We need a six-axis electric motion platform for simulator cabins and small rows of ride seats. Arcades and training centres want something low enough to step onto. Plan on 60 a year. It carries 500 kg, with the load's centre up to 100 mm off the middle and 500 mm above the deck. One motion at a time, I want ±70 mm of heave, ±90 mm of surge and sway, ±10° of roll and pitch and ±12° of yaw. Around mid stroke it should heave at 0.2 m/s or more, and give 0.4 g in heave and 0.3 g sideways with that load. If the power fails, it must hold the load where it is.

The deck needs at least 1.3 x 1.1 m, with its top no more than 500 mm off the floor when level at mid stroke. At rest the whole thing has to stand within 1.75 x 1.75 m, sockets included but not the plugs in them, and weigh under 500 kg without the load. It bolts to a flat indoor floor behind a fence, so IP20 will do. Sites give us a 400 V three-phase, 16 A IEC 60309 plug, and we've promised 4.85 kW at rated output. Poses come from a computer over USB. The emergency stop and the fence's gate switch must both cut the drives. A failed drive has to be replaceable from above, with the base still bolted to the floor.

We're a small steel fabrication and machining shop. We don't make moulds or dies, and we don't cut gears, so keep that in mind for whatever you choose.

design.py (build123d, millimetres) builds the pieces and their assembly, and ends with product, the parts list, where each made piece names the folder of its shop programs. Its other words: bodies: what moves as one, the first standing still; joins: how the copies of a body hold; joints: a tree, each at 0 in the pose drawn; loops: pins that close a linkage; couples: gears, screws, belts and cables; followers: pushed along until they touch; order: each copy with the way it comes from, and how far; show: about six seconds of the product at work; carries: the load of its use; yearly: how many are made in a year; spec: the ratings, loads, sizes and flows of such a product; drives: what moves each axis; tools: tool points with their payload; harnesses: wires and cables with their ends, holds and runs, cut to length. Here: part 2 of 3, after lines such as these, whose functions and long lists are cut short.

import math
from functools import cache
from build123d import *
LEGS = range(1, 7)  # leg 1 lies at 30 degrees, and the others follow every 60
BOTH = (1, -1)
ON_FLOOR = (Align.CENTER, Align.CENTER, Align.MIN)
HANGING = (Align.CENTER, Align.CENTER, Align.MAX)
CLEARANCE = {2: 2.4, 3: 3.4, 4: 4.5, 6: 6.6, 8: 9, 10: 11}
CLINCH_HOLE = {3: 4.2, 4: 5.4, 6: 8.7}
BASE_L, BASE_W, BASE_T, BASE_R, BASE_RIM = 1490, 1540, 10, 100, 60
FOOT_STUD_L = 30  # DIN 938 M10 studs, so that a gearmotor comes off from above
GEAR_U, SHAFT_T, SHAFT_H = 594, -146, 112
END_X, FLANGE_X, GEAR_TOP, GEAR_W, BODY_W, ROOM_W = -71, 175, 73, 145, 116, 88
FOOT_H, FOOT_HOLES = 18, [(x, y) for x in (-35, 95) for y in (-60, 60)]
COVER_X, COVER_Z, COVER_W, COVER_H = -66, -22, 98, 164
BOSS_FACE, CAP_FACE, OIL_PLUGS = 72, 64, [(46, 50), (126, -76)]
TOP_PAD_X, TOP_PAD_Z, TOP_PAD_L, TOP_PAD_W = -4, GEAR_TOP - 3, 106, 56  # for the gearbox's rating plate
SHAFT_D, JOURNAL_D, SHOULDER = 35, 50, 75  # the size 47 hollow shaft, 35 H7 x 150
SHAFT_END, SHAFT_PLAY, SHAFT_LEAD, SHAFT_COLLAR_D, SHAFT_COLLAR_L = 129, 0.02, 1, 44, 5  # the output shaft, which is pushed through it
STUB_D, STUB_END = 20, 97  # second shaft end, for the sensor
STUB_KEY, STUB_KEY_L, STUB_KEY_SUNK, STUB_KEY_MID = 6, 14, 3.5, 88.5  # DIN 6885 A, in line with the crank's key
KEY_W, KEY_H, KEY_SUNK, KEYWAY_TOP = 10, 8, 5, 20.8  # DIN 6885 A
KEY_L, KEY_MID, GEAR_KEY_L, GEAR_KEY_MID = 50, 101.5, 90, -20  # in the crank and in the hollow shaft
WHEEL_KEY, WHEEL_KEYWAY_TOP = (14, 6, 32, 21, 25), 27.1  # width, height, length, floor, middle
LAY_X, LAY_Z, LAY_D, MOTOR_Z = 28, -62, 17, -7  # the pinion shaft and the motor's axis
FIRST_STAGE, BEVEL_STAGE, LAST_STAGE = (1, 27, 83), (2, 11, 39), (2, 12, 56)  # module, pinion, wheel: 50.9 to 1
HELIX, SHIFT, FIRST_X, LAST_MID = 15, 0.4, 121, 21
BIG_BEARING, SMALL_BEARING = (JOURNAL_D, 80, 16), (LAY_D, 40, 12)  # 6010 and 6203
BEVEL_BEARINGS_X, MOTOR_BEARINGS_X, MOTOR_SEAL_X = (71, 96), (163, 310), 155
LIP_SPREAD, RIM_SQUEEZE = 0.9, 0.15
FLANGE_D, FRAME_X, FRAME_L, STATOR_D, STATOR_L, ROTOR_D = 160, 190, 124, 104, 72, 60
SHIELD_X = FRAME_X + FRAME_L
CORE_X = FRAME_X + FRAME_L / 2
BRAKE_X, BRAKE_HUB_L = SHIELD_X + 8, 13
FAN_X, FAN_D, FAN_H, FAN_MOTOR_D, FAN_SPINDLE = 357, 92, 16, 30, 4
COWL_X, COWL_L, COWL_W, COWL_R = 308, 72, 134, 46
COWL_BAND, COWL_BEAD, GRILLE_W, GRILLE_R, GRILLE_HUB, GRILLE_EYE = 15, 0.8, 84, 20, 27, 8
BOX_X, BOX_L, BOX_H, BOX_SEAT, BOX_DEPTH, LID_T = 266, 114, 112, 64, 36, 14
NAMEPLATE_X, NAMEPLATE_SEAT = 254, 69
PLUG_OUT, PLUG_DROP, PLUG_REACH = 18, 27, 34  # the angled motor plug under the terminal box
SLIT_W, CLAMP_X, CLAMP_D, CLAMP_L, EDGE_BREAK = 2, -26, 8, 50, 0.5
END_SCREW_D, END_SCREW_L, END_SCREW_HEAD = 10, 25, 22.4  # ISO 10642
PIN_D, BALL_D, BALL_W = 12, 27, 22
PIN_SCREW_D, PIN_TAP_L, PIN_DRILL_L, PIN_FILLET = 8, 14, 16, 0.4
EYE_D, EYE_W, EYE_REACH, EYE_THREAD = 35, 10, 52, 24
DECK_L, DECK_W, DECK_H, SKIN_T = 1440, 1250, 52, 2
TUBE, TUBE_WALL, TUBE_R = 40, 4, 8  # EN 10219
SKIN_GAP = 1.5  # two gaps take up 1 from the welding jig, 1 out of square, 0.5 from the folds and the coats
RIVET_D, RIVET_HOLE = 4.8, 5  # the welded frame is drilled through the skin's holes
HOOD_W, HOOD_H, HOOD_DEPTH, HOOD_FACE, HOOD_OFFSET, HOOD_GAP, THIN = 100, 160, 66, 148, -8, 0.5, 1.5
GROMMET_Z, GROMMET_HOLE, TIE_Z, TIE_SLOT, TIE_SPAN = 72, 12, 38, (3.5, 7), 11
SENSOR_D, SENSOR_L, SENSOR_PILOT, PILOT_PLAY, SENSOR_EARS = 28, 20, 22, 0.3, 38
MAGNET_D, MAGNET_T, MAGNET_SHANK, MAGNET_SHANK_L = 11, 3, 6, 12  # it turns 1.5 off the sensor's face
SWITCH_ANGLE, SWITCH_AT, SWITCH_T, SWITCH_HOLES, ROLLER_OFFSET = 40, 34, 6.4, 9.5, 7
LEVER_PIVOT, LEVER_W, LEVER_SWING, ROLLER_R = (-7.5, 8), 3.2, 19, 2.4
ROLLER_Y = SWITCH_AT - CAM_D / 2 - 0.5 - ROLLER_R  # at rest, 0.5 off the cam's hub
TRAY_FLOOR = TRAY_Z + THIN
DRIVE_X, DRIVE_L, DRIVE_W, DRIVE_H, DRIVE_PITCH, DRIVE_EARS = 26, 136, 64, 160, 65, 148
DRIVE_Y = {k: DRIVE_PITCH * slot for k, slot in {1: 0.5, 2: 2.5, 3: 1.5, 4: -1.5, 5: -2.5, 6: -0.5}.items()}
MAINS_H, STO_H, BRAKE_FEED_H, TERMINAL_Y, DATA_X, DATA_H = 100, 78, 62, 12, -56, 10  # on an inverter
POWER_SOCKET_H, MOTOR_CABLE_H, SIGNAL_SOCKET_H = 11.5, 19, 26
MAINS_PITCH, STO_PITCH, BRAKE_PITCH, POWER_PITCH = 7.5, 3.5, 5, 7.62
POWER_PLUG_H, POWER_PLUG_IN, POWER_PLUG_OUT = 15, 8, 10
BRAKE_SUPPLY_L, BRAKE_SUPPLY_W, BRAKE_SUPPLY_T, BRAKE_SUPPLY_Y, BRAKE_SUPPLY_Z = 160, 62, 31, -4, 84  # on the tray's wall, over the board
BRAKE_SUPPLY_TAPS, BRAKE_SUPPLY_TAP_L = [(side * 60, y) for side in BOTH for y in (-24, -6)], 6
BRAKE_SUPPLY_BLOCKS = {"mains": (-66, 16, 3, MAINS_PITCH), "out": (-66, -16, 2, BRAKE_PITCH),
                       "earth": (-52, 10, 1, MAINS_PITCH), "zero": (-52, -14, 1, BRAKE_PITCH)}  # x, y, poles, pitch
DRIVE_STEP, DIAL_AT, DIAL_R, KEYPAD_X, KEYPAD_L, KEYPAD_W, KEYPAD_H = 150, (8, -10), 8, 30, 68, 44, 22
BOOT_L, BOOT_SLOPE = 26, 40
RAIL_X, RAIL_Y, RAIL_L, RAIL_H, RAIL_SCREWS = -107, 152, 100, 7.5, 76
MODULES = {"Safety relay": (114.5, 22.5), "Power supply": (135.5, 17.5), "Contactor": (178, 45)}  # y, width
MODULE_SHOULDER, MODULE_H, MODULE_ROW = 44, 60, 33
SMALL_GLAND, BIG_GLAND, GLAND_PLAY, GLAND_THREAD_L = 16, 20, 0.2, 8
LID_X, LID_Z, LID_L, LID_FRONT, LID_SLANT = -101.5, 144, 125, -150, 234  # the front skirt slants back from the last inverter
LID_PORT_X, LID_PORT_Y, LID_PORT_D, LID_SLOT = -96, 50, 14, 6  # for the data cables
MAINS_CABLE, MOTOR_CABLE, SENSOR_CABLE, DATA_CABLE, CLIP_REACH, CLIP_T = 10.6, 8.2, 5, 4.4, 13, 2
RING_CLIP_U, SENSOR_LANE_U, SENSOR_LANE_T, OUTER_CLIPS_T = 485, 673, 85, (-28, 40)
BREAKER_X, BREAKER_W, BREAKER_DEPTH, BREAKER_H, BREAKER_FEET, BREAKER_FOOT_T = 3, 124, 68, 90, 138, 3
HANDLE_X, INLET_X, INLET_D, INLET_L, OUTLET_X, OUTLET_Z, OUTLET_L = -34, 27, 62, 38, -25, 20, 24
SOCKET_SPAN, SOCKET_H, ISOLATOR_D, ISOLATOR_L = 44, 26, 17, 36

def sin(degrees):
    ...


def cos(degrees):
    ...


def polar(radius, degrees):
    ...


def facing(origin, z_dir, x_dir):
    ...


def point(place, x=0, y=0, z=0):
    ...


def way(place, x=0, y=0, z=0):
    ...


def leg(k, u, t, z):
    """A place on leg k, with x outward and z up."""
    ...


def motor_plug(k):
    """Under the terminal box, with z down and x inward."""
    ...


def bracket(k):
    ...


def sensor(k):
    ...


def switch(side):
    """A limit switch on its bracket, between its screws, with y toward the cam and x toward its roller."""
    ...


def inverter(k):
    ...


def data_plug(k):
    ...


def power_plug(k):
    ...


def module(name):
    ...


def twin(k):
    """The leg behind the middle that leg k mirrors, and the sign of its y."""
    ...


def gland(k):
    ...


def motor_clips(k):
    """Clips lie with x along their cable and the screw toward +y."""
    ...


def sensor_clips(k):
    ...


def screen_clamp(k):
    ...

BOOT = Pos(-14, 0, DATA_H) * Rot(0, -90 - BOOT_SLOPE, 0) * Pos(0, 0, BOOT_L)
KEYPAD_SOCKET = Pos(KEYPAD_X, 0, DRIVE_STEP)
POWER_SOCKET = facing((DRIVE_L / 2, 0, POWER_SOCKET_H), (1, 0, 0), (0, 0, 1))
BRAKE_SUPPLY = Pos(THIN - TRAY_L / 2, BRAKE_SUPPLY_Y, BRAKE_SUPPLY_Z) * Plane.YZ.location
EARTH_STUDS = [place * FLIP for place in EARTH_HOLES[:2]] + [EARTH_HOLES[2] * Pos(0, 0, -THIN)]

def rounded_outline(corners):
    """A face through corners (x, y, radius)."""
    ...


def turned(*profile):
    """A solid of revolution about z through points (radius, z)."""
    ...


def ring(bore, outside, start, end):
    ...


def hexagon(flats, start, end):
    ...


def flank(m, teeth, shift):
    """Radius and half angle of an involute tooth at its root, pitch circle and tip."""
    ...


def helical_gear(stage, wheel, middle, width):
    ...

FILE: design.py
def bevel_gear(wheel, back):
    """Teeth and body about z, with the cone's apex at the origin and the back face at z = back."""
    m, teeth, mate = BEVEL_STAGE[0], BEVEL_STAGE[1 + wheel], BEVEL_STAGE[2 - wheel]
    cone, reach, inner = math.degrees(math.atan2(teeth, mate)), m * math.hypot(teeth, mate) / 2, 0.72
    side = [polar(r, angle) for r, angle in flank(m, teeth / cos(cone), -SHIFT if wheel else SHIFT)]
    side = [(x - m * teeth / cos(cone) / 2, y) for x, y in side]
    root = side[0][0]
    side = [(root - 0.5, side[0][1]), *side[1:]]
    root_r, root_z = reach * sin(cone) + root * cos(cone), reach * cos(cone) - root * sin(cone)
    with BuildPart() as tooth:
        for share in (inner + 0.01, 0.99):
            with BuildSketch(Plane.XY.rotated((0, cone, 0)).offset(reach * share)):
                Polygon(*[(x * share, -y * share) for x, y in side], *[(x * share, y * share) for x, y in side[::-1]], align=None)
        loft(ruled=True)
    with BuildPart() as part:
        add(turned((0, root_z * inner), (root_r * inner, root_z * inner), (root_r, root_z), (root_r, back), (0, back)))
        with PolarLocations(0, teeth):
            add(tooth.part)
    return part.part


def key_shape(width, height, length, floor, middle):
    """A round-ended key along z, on the +x side of its shaft."""
    with BuildPart() as part:
        with BuildSketch(Plane.YZ.offset(floor)):
            with Locations((0, middle)):
                SlotOverall(length, width, rotation=90)
        extrude(amount=height)
    return part.part


def hub_bore(d, key_w, key_top):
    with BuildPart() as part:
        with BuildSketch():
            Circle(d / 2)
            Rectangle(key_top, key_w, align=(Align.MIN, Align.CENTER))
        extrude(amount=GEAR_W, both=True)
    return part.part


def make_gear_housing():
    floor, back = -SHAFT_H, 150
    motor_axis = Pos(0, 0, MOTOR_Z) * Plane.YZ.location
    with BuildPart() as part:
        extrude(Plane.XZ * rounded_outline([(-60, floor, 0), (back, floor, 0), (back, 42, 0), (82, 42, 25), (48, 67, 40), (-60, 67, 0)]), BODY_W / 2, both=True)
        fillet([e for e in part.faces().filter_by(Plane.XZ).edges() if e.bounding_box().min.Z > 41], 12)
        fillet(part.edges().filter_by(Axis.Z).group_by(Axis.X)[-1], 6)
        # bell for the motor
        with Locations(motor_axis):
            add(turned((0, 116), (54, 116), (67, 126), (75, 138), (79, 150), (FLANGE_D / 2, 160), (FLANGE_D / 2, FLANGE_X), (0, FLANGE_X)))
        # feet, end frame and its four pads
        with BuildSketch(Plane.XY.offset(floor)):
            with Locations((34, 0)):
                RectangleRounded(200, GEAR_W, 5)
        extrude(amount=FOOT_H)
        with BuildSketch(Plane.YZ.offset(END_X + 3)):
            with Locations((0, (GEAR_TOP - 3 + floor) / 2)):
                Rectangle(GEAR_W - 9, GEAR_TOP - 3 - floor)
        extrude(amount=15)
        with BuildSketch(Plane.YZ.offset(END_X)):
            for z, height in ((GEAR_TOP - 20, 40), (floor + 26, 52)):
                with Locations(*[(side * (GEAR_W / 2 - 11), z) for side in BOTH]):
                    RectangleRounded(22, height, 3)
        extrude(amount=20)
        # bearing bosses, cooling ribs, oil plugs, the rating plate's pad and the spine with its lifting eye
        for x, z, radius, face in ((0, 0, 48, BOSS_FACE), (LAY_X, LAY_Z, 27, CAP_FACE), (*OIL_PLUGS[0], 12, 60), (*OIL_PLUGS[1], 10, 60)):
            with Locations(Pos(x, 0, z) * Plane.XZ.location):
                add(turned((0, -face), (radius - 2, -face), (radius, 2 - face), (radius, face - 2), (radius - 2, face), (0, face)))
        with BuildSketch(Plane.XZ):
            with Locations(*OIL_PLUGS):
                Circle(6.5)
        extrude(amount=66, both=True)
        for side in BOTH:
            with BuildSketch(Plane.XZ.offset(side * 66)):
                with Locations(*OIL_PLUGS):
                    RegularPolygon(2.9, 6)
            extrude(amount=-side * 4, mode=Mode.SUBTRACT)
        with BuildSketch(Plane.YZ.offset(30)):
            with Locations((0, -9)):
                with GridLocations(BODY_W - 13, 20, 2, 4):
                    Circle(9.5)
        extrude(amount=112)
        with BuildSketch(Plane.XY.offset(TOP_PAD_Z)):
            with Locations((TOP_PAD_X, 0)):
                RectangleRounded(TOP_PAD_L, TOP_PAD_W, 3)
        extrude(amount=-9)
        extrude(Plane.XZ * rounded_outline([(44, 30, 0), (150, 30, 0), (150, 66, 0), (122, 52, 10), (98, GEAR_TOP + 3, 12), (44, TOP_PAD_Z, 0)]), 8, both=True)
        with Locations((88, 0, 61)):
            Cylinder(8, 30, rotation=(90, 0, 0), mode=Mode.SUBTRACT)
        # pockets for the foot nuts, the relief between the feet, and the fixing holes
        for side in BOTH:
            with BuildSketch(Plane.XZ.offset(side * 48)):
                for x, _ in FOOT_HOLES[::2]:
                    add(rounded_outline([(x - 14, floor + FOOT_H, 0), (x + 14, floor + FOOT_H, 0), (x + 14, -54, 13), (x - 14, -54, 13)]))
                with Locations((30, floor)):
                    SlotOverall(84, 10)
            extrude(amount=side * 30, mode=Mode.SUBTRACT)
        with Locations(*[(x, y, floor) for x, y in FOOT_HOLES]):
            Cylinder(CLEARANCE[10] / 2, FOOT_H, align=ON_FLOOR, mode=Mode.SUBTRACT)
        with BuildSketch(Plane.YZ.offset(END_X)):
            with Locations((0, -12)):
                with GridLocations(122, 130, 2, 2):
                    Circle(CLEARANCE[10] / 2)
        extrude(amount=20, mode=Mode.SUBTRACT)
        # the oil room, open to the end cover and to the motor
        room = [(-60, floor + 6, 6), (71, floor + 6, 0), (71, -36, 4), (108, -36, 4), (108, floor + 6, 0), (143, floor + 6, 4), (143, 35, 4), (80, 35, 30), (46, 60, 30), (-60, 60, 6)]
        extrude(Plane.XZ * rounded_outline(room), ROOM_W / 2, both=True, mode=Mode.SUBTRACT)
        for depth, margin in ((COVER_X - END_X, 1), (20, -26)):
            with BuildSketch(Plane.YZ.offset(END_X)):
                with Locations((0, COVER_Z)):
                    RectangleRounded(COVER_W + margin, COVER_H + margin, 8)
            extrude(amount=depth, mode=Mode.SUBTRACT)
        with Locations(motor_axis):
            add(turned((0, 130), (40, 130), (66, 160), (66, FLANGE_X), (0, FLANGE_X)), mode=Mode.SUBTRACT)
        # bearing seats
        with BuildSketch(Plane.XZ):
            Circle(BIG_BEARING[1] / 2)
            with Locations((LAY_X, LAY_Z)):
                Circle(SMALL_BEARING[1] / 2)
        extrude(amount=GEAR_W, both=True, mode=Mode.SUBTRACT)
        with Locations((90, 0, LAY_Z)):
            Cylinder(SMALL_BEARING[1] / 2, 40, rotation=(0, 90, 0), mode=Mode.SUBTRACT)
    return part.part


def make_gear_cover():
    """Ribbed end cover with its six screws; z points out of the gearbox."""
    with BuildPart() as part:
        with BuildSketch():
            RectangleRounded(COVER_W, COVER_H, 8)
        extrude(amount=3)
        with BuildSketch(Plane.XY.offset(3)):
            for y, width, height in ((66, 58, 24), (41, 88, 15), (20, 88, 15), (1, 62, 11), (-26, 88, 30), (-53, 88, 12), (-71, 58, 12)):
                with Locations((0, y)):
                    RectangleRounded(width, height, 4)
        extrude(amount=3, taper=30)
        screws = GridLocations(82, 71, 2, 3).locations
        with Locations(*screws):
            add(ring(0, 10, 3, 7))
        with BuildSketch(Plane.XY.offset(4)):
            with Locations(*screws):
                RegularPolygon(2.9, 6)
        extrude(amount=3, mode=Mode.SUBTRACT)
    return part.part


def make_hollow_shaft():
    wheel_seat, bore, journal = LAST_MID - 13, SHAFT_D / 2, JOURNAL_D / 2
    with BuildPart() as part:
        add(turned((bore, -SHOULDER), (journal, -SHOULDER), (journal, -ROOM_W / 2), (journal + 2.5, -ROOM_W / 2), (journal + 2.5, wheel_seat),
                   (journal, wheel_seat), (journal, SHOULDER), (bore, SHOULDER)))
        chamfer(part.edges().filter_by(GeomType.CIRCLE).group_by(SortBy.RADIUS)[0], SHAFT_LEAD)
        add(hub_bore(SHAFT_D, KEY_W, KEYWAY_TOP), mode=Mode.SUBTRACT)
        add(key_shape(*WHEEL_KEY), rotation=(0, 0, 180))
    return part.part


def make_gearbox_key():
    return key_shape(KEY_W, KEY_H, GEAR_KEY_L, SHAFT_D / 2 - KEY_SUNK, GEAR_KEY_MID)


def make_shaft_key():
    return key_shape(KEY_W, KEY_H, KEY_L, SHAFT_D / 2 - KEY_SUNK, KEY_MID)


def make_cam_key():
    return key_shape(STUB_KEY, STUB_KEY, STUB_KEY_L, STUB_D / 2 - STUB_KEY_SUNK, -STUB_KEY_MID)


def make_output_wheel():
    with BuildPart() as part:
        add(helical_gear(LAST_STAGE, True, LAST_MID, 26))
        add(turned((0, LAST_MID), (34, LAST_MID), (34, ROOM_W / 2 - 2), (29, ROOM_W / 2), (0, ROOM_W / 2)))
        for z in (LAST_MID - 13, LAST_MID + 8):
            add(ring(70, 94, z, z + 5), mode=Mode.SUBTRACT)
        add(hub_bore(JOURNAL_D, WHEEL_KEY[0], WHEEL_KEYWAY_TOP), rotation=(0, 0, 180), mode=Mode.SUBTRACT)
    return part.part


def make_pinion_shaft():
    end = ROOM_W / 2 + SMALL_BEARING[2]
    with BuildPart() as part:
        add(helical_gear(LAST_STAGE, False, LAST_MID, 30))
        Cylinder(LAY_D / 2, 2 * end)
        add(ring(0, 22, ROOM_W / 2 - 6, ROOM_W / 2))
        add(key_shape(5, 5, 28, 5.5, -27))
    return part.part


def make_bevel_wheel():
    with BuildPart() as part:
        add(bevel_gear(True, 22))
        add(turned((0, 22), (15, 22), (15, 42), (11, 43), (11, ROOM_W / 2), (0, ROOM_W / 2)))
        add(hub_bore(LAY_D, 5, 10.6), mode=Mode.SUBTRACT)
    return part.part


def make_bevel_shaft():
    with BuildPart() as part:
        add(bevel_gear(False, BEVEL_BEARINGS_X[0] - LAY_X))
        add(ring(0, LAY_D, BEVEL_BEARINGS_X[0] - LAY_X, FIRST_X + 10 - LAY_X))
        add(key_shape(5, 5, 14, 5.5, FIRST_X - LAY_X))
    return part.part


def make_first_wheel():
    with BuildPart() as part:
        add(helical_gear(FIRST_STAGE, True, FIRST_X - LAY_X, 14))
        add(ring(0, 23, BEVEL_BEARINGS_X[1] + SMALL_BEARING[2] - LAY_X, FIRST_X - LAY_X))
        add(hub_bore(LAY_D, 5, 10.6), mode=Mode.SUBTRACT)
    return part.part


def make_bearing(bore, outside, width):
    """Both rings are one solid, on the housing's body"""
    with BuildPart() as part:
        add(ring(bore, outside, 0, width))
        for z in (0, width - 1):
            add(ring(bore + (outside - bore) / 3, outside - (outside - bore) / 4, z, z + 1), mode=Mode.SUBTRACT)
    return part.part


def make_lip_seal(shaft, seat, width):
    """DIN 3760, at its free size: the shaft spreads the lip and the seat squeezes the rim."""
    lip, rim = shaft / 2 - LIP_SPREAD, seat / 2 + RIM_SQUEEZE
    return turned((lip, 2), (shaft / 2 + 2, 1), (shaft / 2 + 3, width - 2), (rim - 2, width - 2), (rim - 2, 0), (rim, 0), (rim, width), (shaft / 2 + 1, width), (lip, 3))


def make_closing_cap():
    radius = SMALL_BEARING[1] / 2
    return turned((0, 5), (radius - 2, 5), (radius - 2, 0), (radius, 0), (radius, 7), (0, 7))


def make_motor_flange():
    seat = SMALL_BEARING[1] / 2
    with BuildPart() as part:
        add(turned((seat, MOTOR_SEAL_X), (26, MOTOR_SEAL_X), (30, FLANGE_X - 3), (66, FLANGE_X - 3), (66, FLANGE_X), (FLANGE_D / 2 - 1, FLANGE_X), (FLANGE_D / 2, FLANGE_X + 1),
                   (FLANGE_D / 2, FLANGE_X + 8), (FLANGE_D / 2 - 2, FLANGE_X + 10), (60, FLANGE_X + 10), (57, FRAME_X), (STATOR_D / 2, FRAME_X), (STATOR_D / 2, FRAME_X + 3),
                   (48, FRAME_X + 3), (46, FLANGE_X + 5), (12, FLANGE_X + 5), (17, FLANGE_X), (seat, FLANGE_X)))
        with PolarLocations(70, 4, 45):
            add(hexagon(11, FLANGE_X + 6, FRAME_X - 0.2))  # flange screws
        with BuildSketch(Plane.XY.offset(FLANGE_X + 9)):
            with PolarLocations(66, 4):
                RectangleRounded(22, 20, 2)
        extrude(amount=4)  # ribs between them
    return part.part


def make_motor_frame():
    """Finned frame along z, with the terminal box's seat at +x and a pad for the rating plate above and below."""
    with BuildPart() as part:
        with BuildSketch(Plane.XY.offset(14)):
            for turn in (0, 90):
                with Locations(Rot(0, 0, turn)):
                    with GridLocations(0, 9, 1, 9):
                        Rectangle(COWL_W, 2.6)
            RectangleRounded(COWL_W - 6, COWL_W - 6, COWL_R - 3, mode=Mode.INTERSECT)
        extrude(amount=FRAME_L - 14)
        Cylinder(56, FRAME_L, align=ON_FLOOR)
        with PolarLocations(61, 4, 45):
            add(ring(0, 15, 0, 22))
            add(ring(0, 15, FRAME_L - 22, FRAME_L))
            Cylinder(3, FRAME_L, align=ON_FLOOR)  # tie bolts
        with BuildSketch(Plane.YZ):
            with Locations((0, BOX_X - FRAME_X - 4)):
                RectangleRounded(78, 92, 6)
        extrude(amount=BOX_SEAT)
        with BuildSketch(Plane.XZ):
            with Locations((0, NAMEPLATE_X - FRAME_X)):
                RectangleRounded(44, 96, 3)
        extrude(amount=NAMEPLATE_SEAT, both=True)
        with BuildSketch(Plane.XY.offset(NAMEPLATE_X - FRAME_X)):
            with PolarLocations(0, 2):
                add(rounded_outline([(-34, 40, 0), (34, 40, 0), (34, 52, 0), (26, NAMEPLATE_SEAT - 1, 3), (-26, NAMEPLATE_SEAT - 1, 3), (-34, 52, 0)]))
        extrude(amount=46, both=True)  # the pads' smooth shoulders
        with Locations(*[Pos(0, side * 13.5, 20) * Plane.YZ.location for side in BOTH]):
            add(ring(0, 10, 50, BOX_SEAT + 1))
            add(hexagon(7, BOX_SEAT, BOX_SEAT + 3.5))  # earthing screws on their bosses
        Cylinder(STATOR_D / 2, FRAME_L, align=ON_FLOOR, mode=Mode.SUBTRACT)
    return part.part


def make_rating_plate():
    with BuildPart() as part:
        with BuildSketch():
            RectangleRounded(90, 38, 2)
        extrude(amount=0.8)
        with GridLocations(82, 30, 2, 2):
            add(turned((0, 0), (2, 0), (2, 1.2), (1, 2), (0, 2)))  # drive rivets
    return part.part


def make_stator():
    """Laminated core with the winding's two heads."""
    with BuildPart() as part:
        add(ring(ROTOR_D + 6, STATOR_D - 10, -STATOR_L / 2 - 20, STATOR_L / 2 + 20))
        chamfer(part.edges().filter_by(GeomType.CIRCLE), 4)
        add(ring(ROTOR_D + 0.8, STATOR_D, -STATOR_L / 2, STATOR_L / 2))
    return part.part


def make_rotor():
    """Cage, shaft and first pinion."""
    with BuildPart() as part:
        add(helical_gear(FIRST_STAGE, False, FIRST_X, 16))
        add(ring(0, LAY_D, FIRST_X, BRAKE_X + BRAKE_HUB_L + 3))
        add(ring(0, 22, MOTOR_BEARINGS_X[0] + SMALL_BEARING[2], MOTOR_BEARINGS_X[1]))
        add(ring(0, ROTOR_D, CORE_X - STATOR_L / 2, CORE_X + STATOR_L / 2))
        add(ring(40, ROTOR_D - 3, CORE_X - STATOR_L / 2 - 8, CORE_X + STATOR_L / 2 + 8))
    return part.part


def make_rear_shield():
    with BuildPart() as part:
        add(ring(0, 112, 0, BRAKE_X - SHIELD_X))
        add(ring(0, STATOR_D, -3, 0))
        for turn in (0, 90):
            Box(COWL_W - 2, 12, BRAKE_X - SHIELD_X, rotation=(0, 0, turn), align=ON_FLOOR)  # lugs for the cowl
        Cylinder(SMALL_BEARING[1] / 2, 30, mode=Mode.SUBTRACT)
    return part.part


def make_brake_magnet():
    """Coil body and armature on three posts, drawn released."""
    with BuildPart() as part:
        add(turned((16, 6.5), (42, 6.5), (42, 11), (40, 11), (40, 12), (42, 12), (42, 32), (12, 32), (12, 14), (16, 14)))
        with PolarLocations(37, 3):
            Cylinder(4, 7, align=ON_FLOOR)
    return part.part


def make_brake_disc():
    return turned((LAY_D / 2, 0.2), (31, 0.2), (31, 6.3), (14, 6.3), (14, BRAKE_HUB_L), (LAY_D / 2, BRAKE_HUB_L))


def make_fan():
    """The forced fan's wheel, which is also the outer rotor of its motor"""
    cup, hub = FAN_MOTOR_D / 2 + 0.5, FAN_MOTOR_D / 2 + 3
    with BuildPart() as part:
        add(turned((0, 0), (FAN_D / 2, 0), (FAN_D / 2, 2), (hub, 2), (hub, FAN_H), (cup, FAN_H), (cup, 2), (FAN_SPINDLE / 2, 2), (FAN_SPINDLE / 2, FAN_H), (0, FAN_H)))
        with PolarLocations(hub - 1, 7):
            Box(FAN_D / 2 - hub, 2, FAN_H - 1, align=(Align.MIN, Align.CENTER, Align.MIN))
    return part.part


def make_fan_motor():
    """The fan's stator, screwed to the hub of the cowl's grille. It cools the motor at any speed, also while this holds the deck still"""
    grille, core, foot = COWL_X + COWL_L - 1 - FAN_X, FAN_MOTOR_D / 2, GRILLE_HUB / 2 - 1
    with BuildPart() as part:
        add(turned((0, 2.5), (core, 2.5), (core, FAN_H + 1), (foot, FAN_H + 3), (foot, grille), (GRILLE_EYE / 2, grille), (GRILLE_EYE / 2, grille + 1),
                   (GRILLE_EYE - 1, grille + 1), (GRILLE_EYE - 2, grille + 2), (0, grille + 2)))
        Cylinder(FAN_SPINDLE / 2 + 0.02, FAN_H + 0.5, align=ON_FLOOR, mode=Mode.SUBTRACT)
        add(hexagon(4, grille - 1, grille + 2), mode=Mode.SUBTRACT)
    return part.part


def make_fan_cowl():
    rows = [(0, COWL_W, COWL_R), (44, COWL_W, COWL_R), (54, COWL_W - 5, COWL_R - 3), (COWL_L - 3, 104, 28), (COWL_L, 94, 23)]  # z, width, corner
    with BuildPart() as part:
        for wall, mode in ((0, Mode.ADD), (1, Mode.SUBTRACT)):
            for z, width, corner in rows:
                with BuildSketch(Plane.XY.offset(z - wall * (z > 60))):
                    RectangleRounded(width - 2 * wall, width - 2 * wall, corner - wall)
            loft(ruled=True, mode=mode)
        with BuildSketch():
            RectangleRounded(COWL_W + 2 * COWL_BEAD, COWL_W + 2 * COWL_BEAD, COWL_R + COWL_BEAD)
            RectangleRounded(COWL_W - 1, COWL_W - 1, COWL_R - 0.5, mode=Mode.SUBTRACT)
        extrude(amount=COWL_BAND)  # band round the mouth
        with BuildSketch(Plane.XY.offset(COWL_L)):
            RectangleRounded(GRILLE_W + 8, GRILLE_W + 8, GRILLE_R + 4)
            RectangleRounded(GRILLE_W + 2, GRILLE_W + 2, GRILLE_R + 1, mode=Mode.SUBTRACT)
            Circle(GRILLE_HUB / 2 - 1)
            Circle(GRILLE_HUB / 2 - 4, mode=Mode.SUBTRACT)
        extrude(amount=COWL_BEAD)  # beads round the grille and its hub
        with BuildSketch(Plane.XY.offset(COWL_L)):
            with GridLocations(10.5, 10.5, 8, 8):
                Rectangle(7.5, 7.5)
            RectangleRounded(GRILLE_W, GRILLE_W, GRILLE_R, mode=Mode.INTERSECT)
            Circle(GRILLE_HUB / 2, mode=Mode.SUBTRACT)
            Circle(GRILLE_EYE / 2)
        extrude(amount=-2, mode=Mode.SUBTRACT)
        with Locations(*[Rot(0, 0, turn) * Pos(0, 0, 9) * Plane.XZ.location for turn in (0, 180)]):
            add(hexagon(7, COWL_W / 2 - 0.8, COWL_W / 2 + 3))  # screws
    return part.part


def make_terminal_box():
    """With the motor's M17 socket in its lower wall."""
    with BuildPart() as part:
        with BuildSketch():
            RectangleRounded(84, 78, 6)
        extrude(amount=4)
        with BuildSketch(Plane.XY.offset(4)):
            RectangleRounded(BOX_L, BOX_H, 9)
        extrude(amount=BOX_DEPTH - 4)
        with BuildSketch(Plane.XY.offset(7)):
            RectangleRounded(BOX_L - 6, BOX_H - 6, 6)
            with GridLocations(BOX_L - 16, BOX_H - 16, 2, 2):
                Circle(7, mode=Mode.SUBTRACT)
        extrude(amount=BOX_DEPTH, mode=Mode.SUBTRACT)
        with Locations(Pos(0, -BOX_H / 2, PLUG_OUT) * Plane.XZ.location):
            add(ring(0, 17, -10, 8))
    return part.part


def make_terminal_board():
    with BuildPart() as part:
        Box(56, 36, 12, align=ON_FLOOR)
        with GridLocations(18, 18, 3, 2):
            Cylinder(2, 24, align=ON_FLOOR)
        with Locations((0, 9, 15)):
            Box(44, 8, 2)  # star link
    return part.part


def make_terminal_lid():
    with BuildPart() as part:
        with BuildSketch():
            RectangleRounded(BOX_L, BOX_H, 9)
        extrude(amount=LID_T)
        chamfer(part.edges().group_by(Axis.Z)[-1], 4)
        chamfer(part.edges().group_by(Axis.Z)[0], 0.8)
        with BuildSketch():
            RectangleRounded(BOX_L - 12, BOX_H - 12, 30)
        extrude(amount=LID_T - 4, mode=Mode.SUBTRACT)
        with Locations(*[(0, y, LID_T) for y in (-38, -14, 14, 38)]):
            Box(BOX_L, 2, 2, mode=Mode.SUBTRACT)  # grooves
        with BuildSketch(Plane.XY.offset(7)):
            with GridLocations(BOX_L, BOX_H, 2, 2):
                RectangleRounded(30, 30, 7)
        extrude(amount=LID_T, mode=Mode.SUBTRACT)
        with GridLocations(BOX_L - 16, BOX_H - 16, 2, 2):
            add(hexagon(8, 5, 11))  # screws
    return part.part


def make_motor_plug():
    """Angled M17 plug: z runs from the socket's flange, and the cable leaves along x."""
    with BuildPart() as part:
        with BuildLine(Plane.XZ):
            FilletPolyline((0, 0), (0, PLUG_DROP), (PLUG_REACH, PLUG_DROP), radius=13)
        with BuildSketch():
            Circle(8)
        sweep()
        add(hexagon(23, 0, 12))
        Cylinder(8.5, 8, align=ON_FLOOR, mode=Mode.SUBTRACT)
    return part.part


# ---------------------------------------------------------------- other bought parts

def make_rod_end():
    """Female M12 housing: the ball's centre at the origin, its bore along x and the shank along z."""
    with BuildPart() as part:
        Cylinder(EYE_D / 2, EYE_W, rotation=(0, 90, 0))
        chamfer(part.edges().filter_by(GeomType.CIRCLE), 1)
        add(turned((0, 12), (4.9, 12), (4.9, 15), (8.5, 24), (8.5, EYE_REACH - 8), (0, EYE_REACH - 8)))
        add(hexagon(18, EYE_REACH - 9, EYE_REACH), rotation=(0, 0, 30))
        Sphere(BALL_D / 2 + 0.03, rotation=(0, 90, 0), mode=Mode.SUBTRACT)
        with Locations((0, 0, EYE_REACH)):
            Cylinder(PIN_D / 2, EYE_THREAD, align=HANGING, mode=Mode.SUBTRACT)
    return part.part


def make_rod_end_ball():
    """A wide ball, for 32 degrees of tilt."""
    with BuildPart() as part:
        Sphere(BALL_D / 2)
        Box(BALL_D, BALL_D, BALL_W, mode=Mode.INTERSECT)
        Cylinder(PIN_D / 2 + 0.01, BALL_W, mode=Mode.SUBTRACT)
        chamfer(part.edges().filter_by(GeomType.CIRCLE).group_by(SortBy.RADIUS)[0], EDGE_BREAK)
    return part.part


def make_angle_sensor():
    """It has no shaft or bearing, and reads the magnet across an air gap."""
    with BuildPart() as part:
        with BuildSketch():
            SlotCenterToCenter(SENSOR_EARS, 10)
            with GridLocations(SENSOR_EARS, 0, 2, 1):
                Circle(CLEARANCE[4] / 2, mode=Mode.SUBTRACT)
        extrude(amount=3)
        add(ring(0, SENSOR_D, 0, SENSOR_L))
        add(ring(SENSOR_PILOT - 4, SENSOR_PILOT, -2.5, 0))
        with Locations((0, -SENSOR_D / 2, SENSOR_L / 2 + 2)):
            Box(13, 6, 7)  # socket
    return part.part


def make_sensor_magnet():
    """Its head stands on z = 0, and a flat on its shank clocks it to the cam's set screw."""
    with BuildPart() as part:
        Cylinder(MAGNET_SHANK / 2 - 0.01, MAGNET_SHANK_L, align=HANGING)
        chamfer(part.edges().group_by(Axis.Z)[0], 0.4)
        with Locations((3.5, 0)):
            Box(2, MAGNET_SHANK, MAGNET_SHANK_L, align=HANGING, mode=Mode.SUBTRACT)
        Cylinder(MAGNET_D / 2, MAGNET_T, align=ON_FLOOR)
    return part.part


def make_limit_switch():
    """Subminiature case with its solder tags."""
    with BuildPart() as part:
        with BuildSketch():
            with Locations((0, 2.2)):
                Rectangle(19.8, 10.2)
            with Locations(LEVER_PIVOT):
                Circle(1.8)
                Circle(0.62, mode=Mode.SUBTRACT)
            with GridLocations(SWITCH_HOLES, 0, 2, 1):
                Circle(CLEARANCE[2] / 2, mode=Mode.SUBTRACT)
        extrude(amount=SWITCH_T / 2, both=True)
        with Locations(LEVER_PIVOT):
            Cylinder(2, LEVER_W + 0.2, mode=Mode.SUBTRACT)
        with Locations((-8, -4), (0, -4), (8, -4)):
            Box(0.6, 4, 3.2)
    return part.part


def make_switch_lever():
    x, y = LEVER_PIVOT
    with BuildPart() as part:
        with BuildSketch():
            Polygon((x, y - 0.3), (ROLLER_OFFSET, ROLLER_Y - 0.3), (ROLLER_OFFSET, ROLLER_Y + 0.3), (x, y + 0.3), align=None)
            with Locations((ROLLER_OFFSET, ROLLER_Y)):
                Circle(ROLLER_R)
        extrude(amount=LEVER_W / 2, both=True)
        with Locations(LEVER_PIVOT):
            Cylinder(0.6, SWITCH_T)
    return part.part


def make_grommet(hole, sheet):
    bore, seat, rim = hole / 2 - 1.5, hole / 2, hole / 2 + 2
    return turned((bore, -1.5), (rim, -1.5), (rim, 0), (seat, 0), (seat, sheet), (rim, sheet), (rim, sheet + 1.5), (bore, sheet + 1.5))


def rj45_nose():
    """What goes into an RJ45 socket, with its latch."""
    with BuildPart() as part:
        Box(8.2, 11.8, 13, align=HANGING)
        with BuildSketch(Plane.XZ):
            Polygon((4, -10), (4.9, -2), (4, -2), align=None)
        extrude(amount=3, both=True)
    return part.part

def power_plug_nose():
    """What goes into the inverter's power socket, with its latch and a cut corner as a key."""
    half_h, half_w = POWER_PLUG_H / 2 - 3, 2 * POWER_PITCH - 1
    with BuildPart() as part:
        with BuildSketch():
            Polygon((-half_h, -half_w), (half_h, -half_w), (half_h, half_w), (2 - half_h, half_w), (-half_h, half_w - 2), align=None)
        extrude(amount=-POWER_PLUG_IN)
        with BuildSketch(Plane.XZ):
            Polygon((half_h - 0.1, 1 - POWER_PLUG_IN), (half_h + 0.5, -2), (half_h - 0.1, -2), align=None)
        extrude(amount=3, both=True)
    return part.part


def make_power_plug():
    """Screw terminal plug for U, V, W and PE, with z = 0 at the socket's mouth"""
    with BuildPart() as part:
        add(power_plug_nose())
        Box(POWER_PLUG_H, 4 * POWER_PITCH, POWER_PLUG_OUT, align=ON_FLOOR)
        with BuildSketch(Plane.YZ.offset(POWER_PLUG_H / 2)):
            with Locations((0, POWER_PLUG_OUT / 2)):
                with GridLocations(POWER_PITCH, 0, 4, 1):
                    Circle(2)
        extrude(amount=-3, mode=Mode.SUBTRACT)  # sunk screws
    return part.part


def make_brake_supply():
    """A potted case that gives its heat to the tray's wall at z = 0, with its terminals on the other face"""
    with BuildPart() as part:
        Box(BRAKE_SUPPLY_L, BRAKE_SUPPLY_W, BRAKE_SUPPLY_T, align=ON_FLOOR)
        fillet(part.edges().filter_by(Axis.X).group_by(Axis.Z)[-1], 2)
        for x, y, poles, pitch in BRAKE_SUPPLY_BLOCKS.values():
            with Locations((x, y, BRAKE_SUPPLY_T)):
                Box(10, poles * pitch + 1, 4)
        with Locations(*BRAKE_SUPPLY_TAPS):
            Cylinder(2, BRAKE_SUPPLY_TAP_L, align=ON_FLOOR, mode=Mode.SUBTRACT)  # M4
    return part.part


def make_inverter():
    """It lies on its heat sink, keypad up, with the mains, torque-off and 24 V terminals at -x and the motor's power and signal sockets at +x."""
    end, step = DRIVE_L / 2, DRIVE_STEP
    with BuildPart() as part:
        extrude(Plane.XZ * rounded_outline([(-end, 0, 0), (end, 0, 0), (end, step, 4), (-6, step, 0), (-6, DRIVE_H, 2), (-end, DRIVE_H, 3)]), DRIVE_W / 2, both=True)
        with BuildSketch():
            RectangleRounded(DRIVE_EARS + 12, DRIVE_W, 3)
            with Locations(*[(side * DRIVE_EARS / 2, side * 24) for side in BOTH]):
                Circle(CLEARANCE[4] / 2, mode=Mode.SUBTRACT)
        extrude(amount=3)
        with BuildSketch(Plane.XY.offset(72)):
            Rectangle(DRIVE_L, DRIVE_W)
            offset(amount=-0.8, mode=Mode.SUBTRACT)
        extrude(amount=1.2, mode=Mode.SUBTRACT)  # seam between heat sink and case
        with BuildSketch(Plane.YZ.offset(end)):
            with Locations((8, 110)):
                with GridLocations(20, 8, 2, 7):
                    Rectangle(16, 3.5)  # vents
            with Locations((0, 51)):
                with GridLocations(8, 0, 7, 1):
                    Rectangle(5, 34)  # between the fins
        extrude(amount=-8, mode=Mode.SUBTRACT)
        with Locations((end, -22, 112)):
            Box(1.2, 14, 56, mode=Mode.SUBTRACT)  # label recess
        with Locations((-36, 0, DRIVE_H)):
            Box(14, 40, 2, mode=Mode.SUBTRACT)  # display
        with Locations((-17, 0, DRIVE_H)):
            with GridLocations(0, 13, 1, 4):
                Box(8, 9, 3)  # keys
        with Locations((*DIAL_AT, step)):
            Cylinder(DIAL_R, 10, align=ON_FLOOR)  # dial
        with Locations((52, 0, step)):
            add(ring(6, 8, -2, 0), mode=Mode.SUBTRACT)  # sunk cover screw
        with Locations(Pos(DATA_X, 0, DRIVE_H), KEYPAD_SOCKET):
            add(rj45_nose(), mode=Mode.SUBTRACT)
        with Locations(*[(-end, side * TERMINAL_Y, MAINS_H) for side in BOTH]):
            Box(4, 10, 4 * MAINS_PITCH + 1)  # mains in and out
        with Locations(*[(-end, side * TERMINAL_Y, STO_H) for side in BOTH]):
            Box(4, 3 * STO_PITCH + 1, 6)  # torque-off in and out
        with Locations(*[(-end, side * TERMINAL_Y, BRAKE_FEED_H) for side in BOTH]):
            Box(4, 2 * BRAKE_PITCH + 1, 8)  # 24 V for brake and fan, in and out
        with Locations(POWER_SOCKET):
            add(power_plug_nose(), mode=Mode.SUBTRACT)
    return part.part


def make_keypad():
    """The one plug-in keypad with which all six inverters are set up, about the origin of the inverter that it is left on."""
    with BuildPart() as part:
        with BuildSketch(Plane.XY.offset(DRIVE_STEP)):
            with Locations((KEYPAD_X, 0)):
                RectangleRounded(KEYPAD_L, KEYPAD_W, 8)
        extrude(amount=KEYPAD_H)
        fillet(part.edges().group_by(Axis.Z)[-1], 6)
        with Locations((KEYPAD_X + 12, 0, DRIVE_STEP + KEYPAD_H)):
            Box(18, 26, 1, mode=Mode.SUBTRACT)  # display
        with Locations((*DIAL_AT, DRIVE_STEP)):
            Cylinder(DIAL_R + 1, 11, align=ON_FLOOR, mode=Mode.SUBTRACT)  # room for the dial
        with Locations(KEYPAD_SOCKET):
            add(rj45_nose())
    return part.part


def make_data_plug():
    """Angled RJ45 plug with its sloping boot."""
    with BuildPart() as part:
        add(rj45_nose())
        with Locations((-3, 0, 0)):
            Box(26, 14, DATA_H + 7, align=ON_FLOOR)
        fillet(part.edges().group_by(Axis.Z)[-1], 3)
        with Locations(BOOT):
            add(turned((0, -BOOT_L), (5.5, -BOOT_L), (5.5, -12), (3.2, 0), (0, 0)))
    return part.part


def make_din_rail():
    """EN 60715, 35 x 7.5, along y."""
    half = [(13.5, 0), (13.5, RAIL_H - 1), (17.5, RAIL_H - 1), (17.5, RAIL_H), (12.5, RAIL_H), (12.5, 1)]
    with BuildPart() as part:
        with BuildSketch(Plane.XZ):
            Polygon(*half, *[(-x, z) for x, z in reversed(half)], align=None)
        extrude(amount=RAIL_L / 2, both=True)
        with GridLocations(0, RAIL_SCREWS, 1, 2):
            Cylinder(CLEARANCE[4] / 2, 3, mode=Mode.SUBTRACT)
    return part.part


def make_module(name):
    """A DIN 43880 housing that snaps over the rail, with a plain shoulder on each side."""
    half = [(17.6, 0), (17.6, -1), (16.9, -1), (17.6, -4), (42.5, -4), (42.5, MODULE_SHOULDER), (22.5, MODULE_SHOULDER), (22.5, MODULE_H)]
    width = MODULES[name][1]
    with BuildPart() as part:
        with BuildSketch(Plane.XZ):
            Polygon(*half, *[(-x, z) for x, z in reversed(half)], align=None)
        extrude(amount=width / 2, both=True)
        with Locations((0, 0, MODULE_H)):
            Box(20, width - 6, 1, mode=Mode.SUBTRACT)  # status window
    return part.part


def make_breaker():
    """An insulated case on two feet, with its face at y = 0, the handle toward +y and the cable's gland behind"""
    with BuildPart() as part:
        with BuildSketch(Plane.XZ):
            RectangleRounded(BREAKER_W, BREAKER_H, 6, align=(Align.CENTER, Align.MIN))
        extrude(amount=BREAKER_DEPTH)
        with BuildSketch():
            with Locations((0, -BREAKER_DEPTH / 2)):
                RectangleRounded(BREAKER_FEET + 14, 30, 4)
                with GridLocations(BREAKER_FEET, 0, 2, 1):
                    Circle(CLEARANCE[6] / 2, mode=Mode.SUBTRACT)
        extrude(amount=BREAKER_FOOT_T)
        with Locations(facing((HANDLE_X, 0, BREAKER_H / 2), (0, 1, 0), (1, 0, 0))):
            add(turned((0, 0), (23, 0), (21, 12), (0, 12)))
            Box(10, 40, 28, align=ON_FLOOR)
            with Locations((0, 12, 20)):
                Cylinder(3.5, 10, rotation=(0, 90, 0), mode=Mode.SUBTRACT)  # for a padlock
        with Locations(facing((OUTLET_X, -BREAKER_DEPTH, OUTLET_Z), (0, -1, 0), (1, 0, 0))):
            add(turned((0, 0), (12, 0), (12, OUTLET_L - 6), (9, OUTLET_L), (0, OUTLET_L)))
    return part.part


def make_mains_inlet():
    """IEC 60309 collar, 16 A, with three phases, neutral and earth"""
    with BuildPart() as part:
        Cylinder(INLET_D / 2, INLET_L, align=ON_FLOOR)
        add(ring(0, INLET_D - 6, 2, INLET_L), mode=Mode.SUBTRACT)
        with PolarLocations(13.25, 5, 90):
            Cylinder(2.5, INLET_L - 2, align=ON_FLOOR)
    return part.part


def make_stop_socket():
    """M12 panel socket with an M16 x 1.5 fixing thread."""
    with BuildPart() as part:
        add(ring(0, SMALL_GLAND, -GLAND_THREAD_L, 0))
        add(hexagon(19, 0, 4))
        add(ring(11, 15, 4, 14))
    return part.part


def make_usb_socket():
    """USB-B panel socket with an M20 x 1.5 fixing thread. The isolator potted behind it keeps the computer's ground out of the machine"""
    with BuildPart() as part:
        add(ring(0, ISOLATOR_D, -ISOLATOR_L, 0))
        add(ring(0, BIG_GLAND, -GLAND_THREAD_L, 0))
        add(ring(0, 25, 0, 10))
        with Locations((0, 0, 10)):
            Box(8.5, 7.8, 9, align=HANGING, mode=Mode.SUBTRACT)
    return part.part


def make_gland(d, cable):
    """As tightened on its cable."""
    r = d / 2
    with BuildPart() as part:
        add(turned((0, -GLAND_THREAD_L), (r, -GLAND_THREAD_L), (r, 5.5), (r + 2.5, 5.5), (r + 2.5, 19), (r - 0.5, 25), (0, 25)))
        add(hexagon(d + 3, 0, 3.5))
        Cylinder(cable / 2, 60, mode=Mode.SUBTRACT)
    return part.part


def make_clip(cable):
    """A P-clip round a cable that runs along x. Its two tabs are drawn as one"""
    with BuildPart() as part:
        with BuildSketch(Plane.YZ):
            Rectangle(CLIP_REACH + 7, CLIP_T, align=Align.MIN)
            with Locations((0, cable / 2 + 1)):
                Circle(cable / 2 + 1)
                Circle(cable / 2, mode=Mode.SUBTRACT)
        extrude(amount=6, both=True)
        with Locations((0, CLIP_REACH)):
            Cylinder(CLEARANCE[6] / 2, CLIP_T, align=ON_FLOOR, mode=Mode.SUBTRACT)
    return part.part


def screw(d, length, head, key):
    """A shank down from z = 0 under a head given as points (radius, z), with a hexagon socket."""
    top, tip = head[-1][1], min(0.6, 0.12 * d)
    with BuildPart() as part:
        add(turned((0, -length), (d / 2 - tip, -length), (d / 2, tip - length), *head, (0, top)))
        with BuildSketch(Plane.XY.offset(top)):
            RegularPolygon(key / 2, 6, major_radius=False)
        extrude(amount=-0.6 * key, mode=Mode.SUBTRACT)
    return part.part


def make_cap_screw(d, length):
    head, key = {2: (3.8, 1.5), 3: (5.5, 2.5), 4: (7, 3), 6: (10, 5), 8: (13, 6), 12: (18, 10)}[d]
    return screw(d, length, [(d / 2, 0), (head / 2, 0), (head / 2, 0.9 * d), (head / 2 - 0.09 * d, d)], key)


def make_button_screw(length):
    """M6."""
    return screw(6, length, [(3, 0), (5.25, 0), (5.25, 0.5), (4.75, 1.4), (3.7, 2.5), (2.5, 3.3)], 4)


def make_sensor_screw():
    """ISO 7380-2 M3 x 6."""
    return screw(3, 6, [(1.5, 0), (3.45, 0), (3.45, 0.6), (2.6, 0.6), (1.4, 1.65)], 2)


def make_pin_screw():
    """ISO 14583 M8 x 12, whose head leaves the rod end its whole tilt. Its lobed socket is drawn as a hexagon"""
    return screw(PIN_SCREW_D, 12, [(4, 0), (8, 0), (8, 3.5), (6.4, 5), (3.4, 6)], 5.5)


def make_end_screw():
    return screw(END_SCREW_D, END_SCREW_L, [(END_SCREW_D / 2, (END_SCREW_D - END_SCREW_HEAD) / 2), (END_SCREW_HEAD / 2, 0)], 6)


def make_foot_stud():
    with BuildPart() as part:
        Cylinder(5, BASE_T + FOOT_STUD_L, align=ON_FLOOR)
        chamfer(part.edges().filter_by(GeomType.CIRCLE), 0.6)
    return part.part


def make_set_screw(d, length):
    return screw(d, length, [(d / 2, 0)], d / 2)


def make_nut(d, flats, height, collar=0, rim=0):
    """With a nylon collar above it or a flange below it, if their sizes are given."""
    with BuildPart() as part:
        add(hexagon(flats, 0, height))
        add(turned((0, 0), (0.47 * flats, 0), (0.47 * flats + height, height / 2), (0.47 * flats, height), (0, height)), mode=Mode.INTERSECT)
        if collar:
            add(turned((0, height), (0.46 * flats, height), (0.4 * flats, height + collar), (0, height + collar)))
        if rim:
            add(turned((0, 0), (rim / 2, 0), (rim / 2, 1.5), (flats / 2 - 1, 3.5), (0, 3.5)))
        Cylinder(d / 2, height + collar, align=ON_FLOOR, mode=Mode.SUBTRACT)
    return part.part


def make_clinch_nut(d, outside, height):
    return turned((d / 2, -0.9), (CLINCH_HOLE[d] / 2, -0.9), (CLINCH_HOLE[d] / 2, 0), (outside / 2, 0), (outside / 2, height), (d / 2, height))


def make_blind_rivet():
    """As set, through the skin and one wall of the tube. It also draws the flange onto the tube, which is drawn straight"""
    grip, shank = SKIN_T + SKIN_GAP + TUBE_WALL, RIVET_D / 2
    return turned((1.2, 1.4), (1.2, -grip - 4), (shank, -grip - 4), (3.4, -grip - 1.5), (3.4, -grip), (shank, -grip), (shank, 0), (4.75, 0), (4.5, 0.6), (3, 1.2))


# ---------------------------------------------------------------- wiring
# Rails
#   400 V, three phases, 10.8 A: 16 A inlet > lockable main switch with its 16 A breaker, at the rear rim > contactor > six inverters, looped through
#   in 2.5 mm2, > brake supply. At rated output a drive takes 550 / (0.75 x 0.95) = 770 W, or 1.7 A at a power factor of 0.65, and 2.7 A for seconds;
#   the brake supply takes 0.6 A. Tray, base plate, inverters, brake supply and motors each have an earth wire; no cable rises to the deck.
#   24 V, 10 A: brake supply, behind the contactor > six inverters, looped through in 1.5 mm2 > their fused outputs > six brakes and six fans, 7.5 A in all.
#   24 V, 0.6 A: rail supply, fed from L3 and N ahead of the contactor > board J1 > limit switches, safety relay, and through it contactor and torque-off inputs.
#   5 V, 0.5 A: converter on the board > both processors, angle converter, CAN controller and driver, angle sensors.
# Earths and screens
#   Each 24 V rail has its 0 V earthed at one point: by a link on the brake supply, and by one plated mounting hole of the board. USB is isolated in its rim socket, CAN on the board.
#   A motor cable's screen is bonded all round at both ends, by the EMC gland in the tray's wall and the motor plug's metal shell; a sensor cable's by its
#   screen clamp; a data cable's by its plug's shell and its drain wire, which reaches the tray through the board's PE strip. None touches the logic ground.
# Leg k
#   Motor (1.55 A, 2.5 A peak): inverter k > 630 V power plug > "Motor k". Brake (1 A), forced fan (0.25 A) and winding thermistor: a signal plug of their own > "Motor k".
#   Angle sensor and two limit switches: "Sensor k" > board J1k. ANGLEk is read to 12 bits (0.05 degrees) for control, CHECKk by the second processor.
#   Inverter k: "Data k" < board J2k, on the CiA 303-1 RJ45 pins (1 CAN_H, 2 CAN_L, 3 ground, 6 screen). CANopen at 1 Mbit/s, on stubs under 0.3 m: six set-points,
#   one SYNC and six replies take 1.2 ms of each 2 ms cycle. All legs take their set-points at the SYNC, and a crank runs 0.32 degrees at most from one to the next.
# Stop circuit
#   Stop button, fence gate switch, reset button and overtravel key stand outside the fence and plug into the M12 socket.
#   Each of the safety relay's two channels runs through the button, the gate switch and a relay on the board, of which each processor holds one.
#   A processor lets go on a forbidden pose, on angles that disagree, or when the other falls silent. Both coils are fed through all twelve limit switches;
#   the sprung key bridges these to jog a crank back, at creep speed and within the pose limits.
#   After power-up the operator holds that key and presses reset. The deck creeps down level, and each crank in turn touches its lower switch and leaves it.
#   Both processors read that switch ahead of the bridge, and allow no ride until the key is let go, or if a sensor's zero is more than 3 degrees off it.
#   The relay's three pulse-tested outputs bypass the board: two go to the inverters' torque-off inputs, which also cut the brake outputs, and one to the contactor.
#   It arms only on the reset button, through the contactor's mirror contact.

SENSOR_SOCKETS_Y, DATA_SOCKETS_Y, DATA_SOCKETS_X = {1: 75, 2: 49, 3: 23}, {1: 14, 2: 62, 3: 38}, 30  # on the board, for legs 1 to 3
SUPPLY_SOCKETS_X, SUPPLY_SOCKETS_Y = {"J1": 6, "J2": 21.5, "J3": -3, "J6": -19}, 88
FREE_LENGTHS = {  # from hold to hold; legs 6, 5 and 4 take those of 1, 2 and 3
    "Motor 1": (32.5, 345, 165), "Motor 2": (263, 140, 228, 165), "Motor 3": (316, 143, 230, 165),
    "Power lead 1": (32,), "Power lead 2": (36,), "Power lead 3": (35,), "Signal lead 1": (36,), "Signal lead 2": (40,), "Signal lead 3": (41,),
    "Brake mains": (146,), "Brake earth": (38,), "Brake feed": (146,), "Brake loop": (58,),
    "Sensor 1": (120, 385, 310, 225, 68, 150, 14), "Sensor 2": (200, 205, 207, 225, 68, 150, 14), "Sensor 3": (405, 225, 68, 150, 14),
    "Sensor lead": (55,), "Switch lead": (50,), "Data 1": (165,), "Data 2": (250,), "Data 3": (175,),
    "Mains": (195, 230, 24.5), "Mains in": (168,), "Earth in": (189,), "Supply feed": (72,), "Inverter feed": (70,), "Inverter earth": (206,), "Base earth": (79,),
    "Mains loop": (70,), "Torque off": (100,), "Torque off loop": (60,), "Logic supply": (171,), "Safety": (102,), "Coil": (91,), "Mirror": (169,),
    "Stop": (92, 190, 230, 235), "USB": (65, 190, 285, 285)}


def clip_copies(name, clips, k):
    first = 1 + sum(len(clips(j)) for j in range(1, k))
    return [f"{name}-{first + n}" for n in range(len(clips(k)))]


def clip_hold(copy, place, cable):
    return {"by": copy, "at": point(place, z=cable / 2 + 1), "along": way(place, x=1)}


def gland_hold(copy, place):
    return {"by": copy, "at": point(place, z=8.5), "along": way(place, z=1)}


def clip_holds(name, clips, cable, k):
    return {f"clip{n}": clip_hold(copy, place, cable) for n, (copy, place) in enumerate(zip(clip_copies(name, clips, k), clips(k)), 1)}


def run(name, *stations):
    """Ends, holds and points in turn, with the free length after each end or hold."""
    lengths, via = iter(FREE_LENGTHS[name]), []
    for station in stations[:-1]:
        via += [station, next(lengths)] if isinstance(station, str) else [station]
    return [*via, stations[-1]]


def mirrored(k, stations):
    return [s if isinstance(s, str) else (s[0], twin(k)[1] * s[1], s[2]) for s in stations]


def socket(ref, **more):
    return {"board": "Controller board-1", "ref": ref, **more}


def motor_harness(k):
    """The jacket ends under the plug cover, where power and signal cores part."""
    j = twin(k)[0]
    strip, heading = mirrored(k, {1: [(138, DRIVE_Y[1], TRAY_FLOOR + MOTOR_CABLE_H), (1, 0, 0)], 2: [(138, 176, 43), (1, 1, 0)], 3: [(138, 111, 40), (1, 1, -0.3)]}[j])
    in_tray = {1: [], 2: [(151, 207, 43), (138, 239, 43), (106, 252, 42), (45, 232, 36), "clip2", (-75, 209, 40), (-107, 224, 57)],
               3: [(152, 143, 33), (153, 200, 29), (140, 238, 29), (106, 253, 29), "clip2"]}[j]
    plugs = {"power": ("0.75 mm2", " 600 V", [("U", "black", 1.55), ("V", "brown", 1.55), ("W", "grey", 1.55), ("PE", "green-yellow", 0)]),
             "signal": ("0.34 mm2", "", [("BRAKE", "red", BRAKE_AMPS), ("FAN", "orange", FAN_AMPS), ("0V", "white", BRAKE_AMPS + FAN_AMPS),
                                         ("PTC1", "violet", 0.01), ("PTC2", "pink", 0.01)])}
    cores, wires = [], []
    for plug, (size, grade, poles) in plugs.items():
        for pole, (name, colour, amps) in enumerate(poles, 1):
            net, pin = name if name == "PE" else f"M{k}_{name}", str(len(cores) + 1)
            cores.append([net, pin, pin, f"{colour} {size}", amps])
            wires.append([net, f"{plug}.{pole}", f"strip.{pin}", f"{size} {colour}{grade}", amps])
    return {"name": f"Motor {k}", "after": "Clip screw-1",
            "ends": {"power": {"on": f"Power plug-{k}", "by": "ferrule", "at": point(power_plug(k), z=POWER_PLUG_OUT), "out": (1, 0, 0), "row": (0, 1, 0), "pitch": POWER_PITCH},
                     "signal": {"on": f"Inverter-{k}", "by": "pluggable 3.81 5", "at": point(inverter(k), DRIVE_L / 2, 0, SIGNAL_SOCKET_H), "out": (1, 0, 0), "row": (0, 1, 0),
                                "fitted_in_place": True, "keyed": "coding pins"},
                     "strip": {"by": "strip", "at": strip, "along": heading},
                     "motor": {"on": f"Terminal box-{k}", "drawn": f"Motor plug-{k}", "by": "M17 9", "at": point(motor_plug(k), PLUG_REACH, 0, PLUG_DROP), "out": way(motor_plug(k), x=1)}},
            "holds": {"gland": gland_hold(f"Cable gland-{k}", gland(k)), **clip_holds("Motor cable clip", motor_clips, MOTOR_CABLE, k)},
            "runs": [run(f"Motor {j}", "strip", *mirrored(k, in_tray), "gland", "clip1", "motor"),
                     run(f"Power lead {j}", "power", "strip"), run(f"Signal lead {j}", "signal", "strip")],
            "cables": [{"kind": "9x0.34 screened hybrid cable 600 V", "d": MOTOR_CABLE, "from": "strip", "to": "motor", "cores": cores}],
            "wires": wires}


def sensor_nets(k):
    """The limit loop runs from leg to leg."""
    return ["+5V", f"ANGLE{k}", "GND", f"CHECK{k}", f"LIMIT{k - 1}" if k > 1 else "+24V", f"LIMIT{k}"]


def sensor_harness(k):
    j, at, lane = twin(k)[0], bracket(k), -SENSOR_CABLE / 2 - 0.1
    under_tray = {1: [(-205, 84, 35), (-215, 104, 27), (-206, 126, 19), "screen", (-60, 115, 15), (60, 88, 15), "clip4", "clip3"],
                  2: [(-215, 62, 36), (-238, 107, 28), (-222, 150, 19), "screen", (-100, 184, 15), (-58, 240, 15), "clip4", "clip3"],
                  3: [(-220, 36, 36), (-255, 90, 30), (-268, 170, 22), (-305, 262, 15), "screen"]}[j]
    cores = list(enumerate(zip(sensor_nets(k), ("red", "white", "black", "yellow", "brown", "grey")), 1))

    def switch_end(side, copy):
        place = at * switch(side)
        return {"on": copy, "by": "solder", "at": point(place, 0, -6), "out": way(place, y=-1), "pins": {"COM": point(place, -8, -6), "NC": point(place, 8, -6)}}

    return {"name": f"Sensor {k}", "after": "Clip screw-1",
            "ends": {"board": socket(f"J1{k}", keyed="coding pins"),
                     "strip": {"by": "strip", "at": point(at, lane, 0, TIE_Z + 14), "along": (0, 0, 1)},
                     "sensor": {"on": f"Angle sensor-{k}", "by": "JST PH 4", "at": point(sensor(k), 0, -SENSOR_D / 2 - 3, SENSOR_L / 2 + 2), "out": (0, 0, -1), "row": way(at, y=1)},
                     "first": switch_end(1, f"Limit switch-{k}"), "second": switch_end(-1, f"Limit switch-{k + 6}")},
            "holds": {**clip_holds("Sensor cable clip", sensor_clips, SENSOR_CABLE, k), "screen": clip_hold(f"Screen clamp-{k}", screen_clamp(k), SENSOR_CABLE),
                      "tie": {"tie": f"Sensor bracket-{k}", "at": point(at, lane, 0, TIE_Z), "along": (0, 0, 1)}},
            "runs": [run(f"Sensor {j}", "board", *mirrored(k, under_tray), point(leg(k, 620, SENSOR_LANE_T, 13)), point(leg(k, 660, 74, 13)), "clip2", "clip1",
                         point(leg(k, 686, -104, 14)), point(leg(k, 697, -135, 23)), "tie", "strip"),
                     run("Sensor lead", "strip", point(at, -6, 0, GROMMET_Z - 7), point(at, 1.5, 0, GROMMET_Z), point(at, 12, 0, GROMMET_Z + 6), "sensor"),
                     *(run("Switch lead", "strip", point(at, -5, side * 16, 58), point(at, -4, side * 26, 65), end) for side, end in ((1, "first"), (-1, "second")))],
            "cables": [{"kind": "6x0.14 screened cable", "d": SENSOR_CABLE, "from": "board", "to": "strip",
                        "cores": [[net, str(pin), str(pin), colour, 0.02] for pin, (net, colour) in cores]}],
            "wires": [*([net, f"strip.{pin}", f"sensor.{pin}", f"0.14 mm2 {colour}", 0.02] for pin, (net, colour) in cores[:4]),
                      [sensor_nets(k)[4], "strip.5", "first.COM", "0.14 mm2 brown", 0.02], [f"LINK{k}", "first.NC", "second.COM", "0.14 mm2 violet", 0.02],
                      [f"LIMIT{k}", "strip.6", "second.NC", "0.14 mm2 grey", 0.02]]}


DATA_NETS = ["CAN_H", "CAN_L", "CAN_GND", "PE"]
STOP_NETS = ["+24V", "S11", "STOP1", "S21", "STOP2", "MIRROR", "S34", "OVERRIDE"]  # channels 2-3 and 4-5, reset 6-7, key 1-8
SAFETY_NETS = ["+24V", "GND", "S34", "ARMED", "S11", "S21", "S12", "S22"]


def data_harness(k):
    boot = data_plug(k) * BOOT
    j, sign = twin(k)
    dx, dy = polar(2.8, {1: -90, 2: 150, 3: 30}[j])
    port = [(LID_PORT_X + dx, sign * (LID_PORT_Y + dy), LID_Z + rise) for rise in (-10, 6)]
    return {"name": f"Data {k}", "after": "Clip screw-1",
            "ends": {"board": socket(f"J2{k}", keyed="all six carry the same bus"),
                     "inverter": {"on": f"Inverter-{k}", "drawn": f"Data plug-{k}", "after": f"Data plug-{k}", "by": "RJ45", "at": point(boot), "out": way(boot, z=1)}},
            "runs": [run(f"Data {j}", "board", *port, "inverter")],
            "cables": [{"kind": "4x0.14 screened twisted-pair cable", "d": DATA_CABLE, "from": "board", "to": "inverter",
                        "cores": [[net, str(pin), far, colour, 0.02] for pin, (net, far, colour) in enumerate(zip(DATA_NETS, "1236", ("white", "blue", "black", "green-yellow")), 1)]}]}


def terminals(name, x, pitch=10, height=MODULE_SHOULDER, y=0):
    return {"on": f"{name}-1", "by": "ferrule", "at": point(module(name), x, y, height), "out": (0, 0, 1), "row": (0, -1, 0), "pitch": pitch}


def drive_terminals(k, side, height, row, pitch):
    """Side +1 is the way in."""
    return {"on": f"Inverter-{k}", "by": "ferrule", "at": point(inverter(k), -DRIVE_L / 2 - 2, side * TERMINAL_Y, height), "out": (-1, 0, 0), "row": row, "pitch": pitch}


def mains_terminals(k, side, rise=0):
    """L1, L2, L3 and PE from the top down."""
    return drive_terminals(k, side, MAINS_H + rise * MAINS_PITCH, (0, 0, -1), MAINS_PITCH)


def sto_terminals(k, side):
    return drive_terminals(k, side, STO_H, (0, side, 0), STO_PITCH)


def brake_terminals(k, side):
    """The 24 V run the other way along the row: side -1 is the way in."""
    return drive_terminals(k, side, BRAKE_FEED_H, (0, side, 0), BRAKE_PITCH)


def brake_supply_terminals(block):
    x, y, _, pitch = BRAKE_SUPPLY_BLOCKS[block]
    return {"on": "Brake supply-1", "by": "ferrule", "at": point(BRAKE_SUPPLY, x, y, BRAKE_SUPPLY_T + 2), "out": (1, 0, 0), "row": (0, 0, -1), "pitch": pitch}


def earth_ring(n, out):
    return {"on": f"Earth stud-{n}", "by": "ring M5", "at": point(EARTH_STUDS[n - 1], z=THIN), "out": out, "row": way(EARTH_STUDS[n - 1], z=1)}


def link(name, start, end, points, wires, after="Inverter screw-1"):
    """Single wires, dressed by hand from one row of terminals to another."""
    return {"name": name, "after": after, "ends": {"a": start, "b": end}, "runs": [{"via": run(name.rstrip(" 123456"), "a", *points, "b"), "dressed": True}],
            "wires": [[net, f"a.{pin}", f"b.{pin}", size, amps] for pin, (net, size, amps) in enumerate(wires, 1)]}


def mains_amps(drives):
    return round(DRIVE_AMPS * drives + BRAKE_SUPPLY_AMPS, 1)


def phases(stage, drives=len(LEGS)):
    return [(f"L{n}_{stage}", f"2.5 mm2 {colour} 600 V", mains_amps(drives)) for n, colour in enumerate(PHASE_COLOURS, 1)]
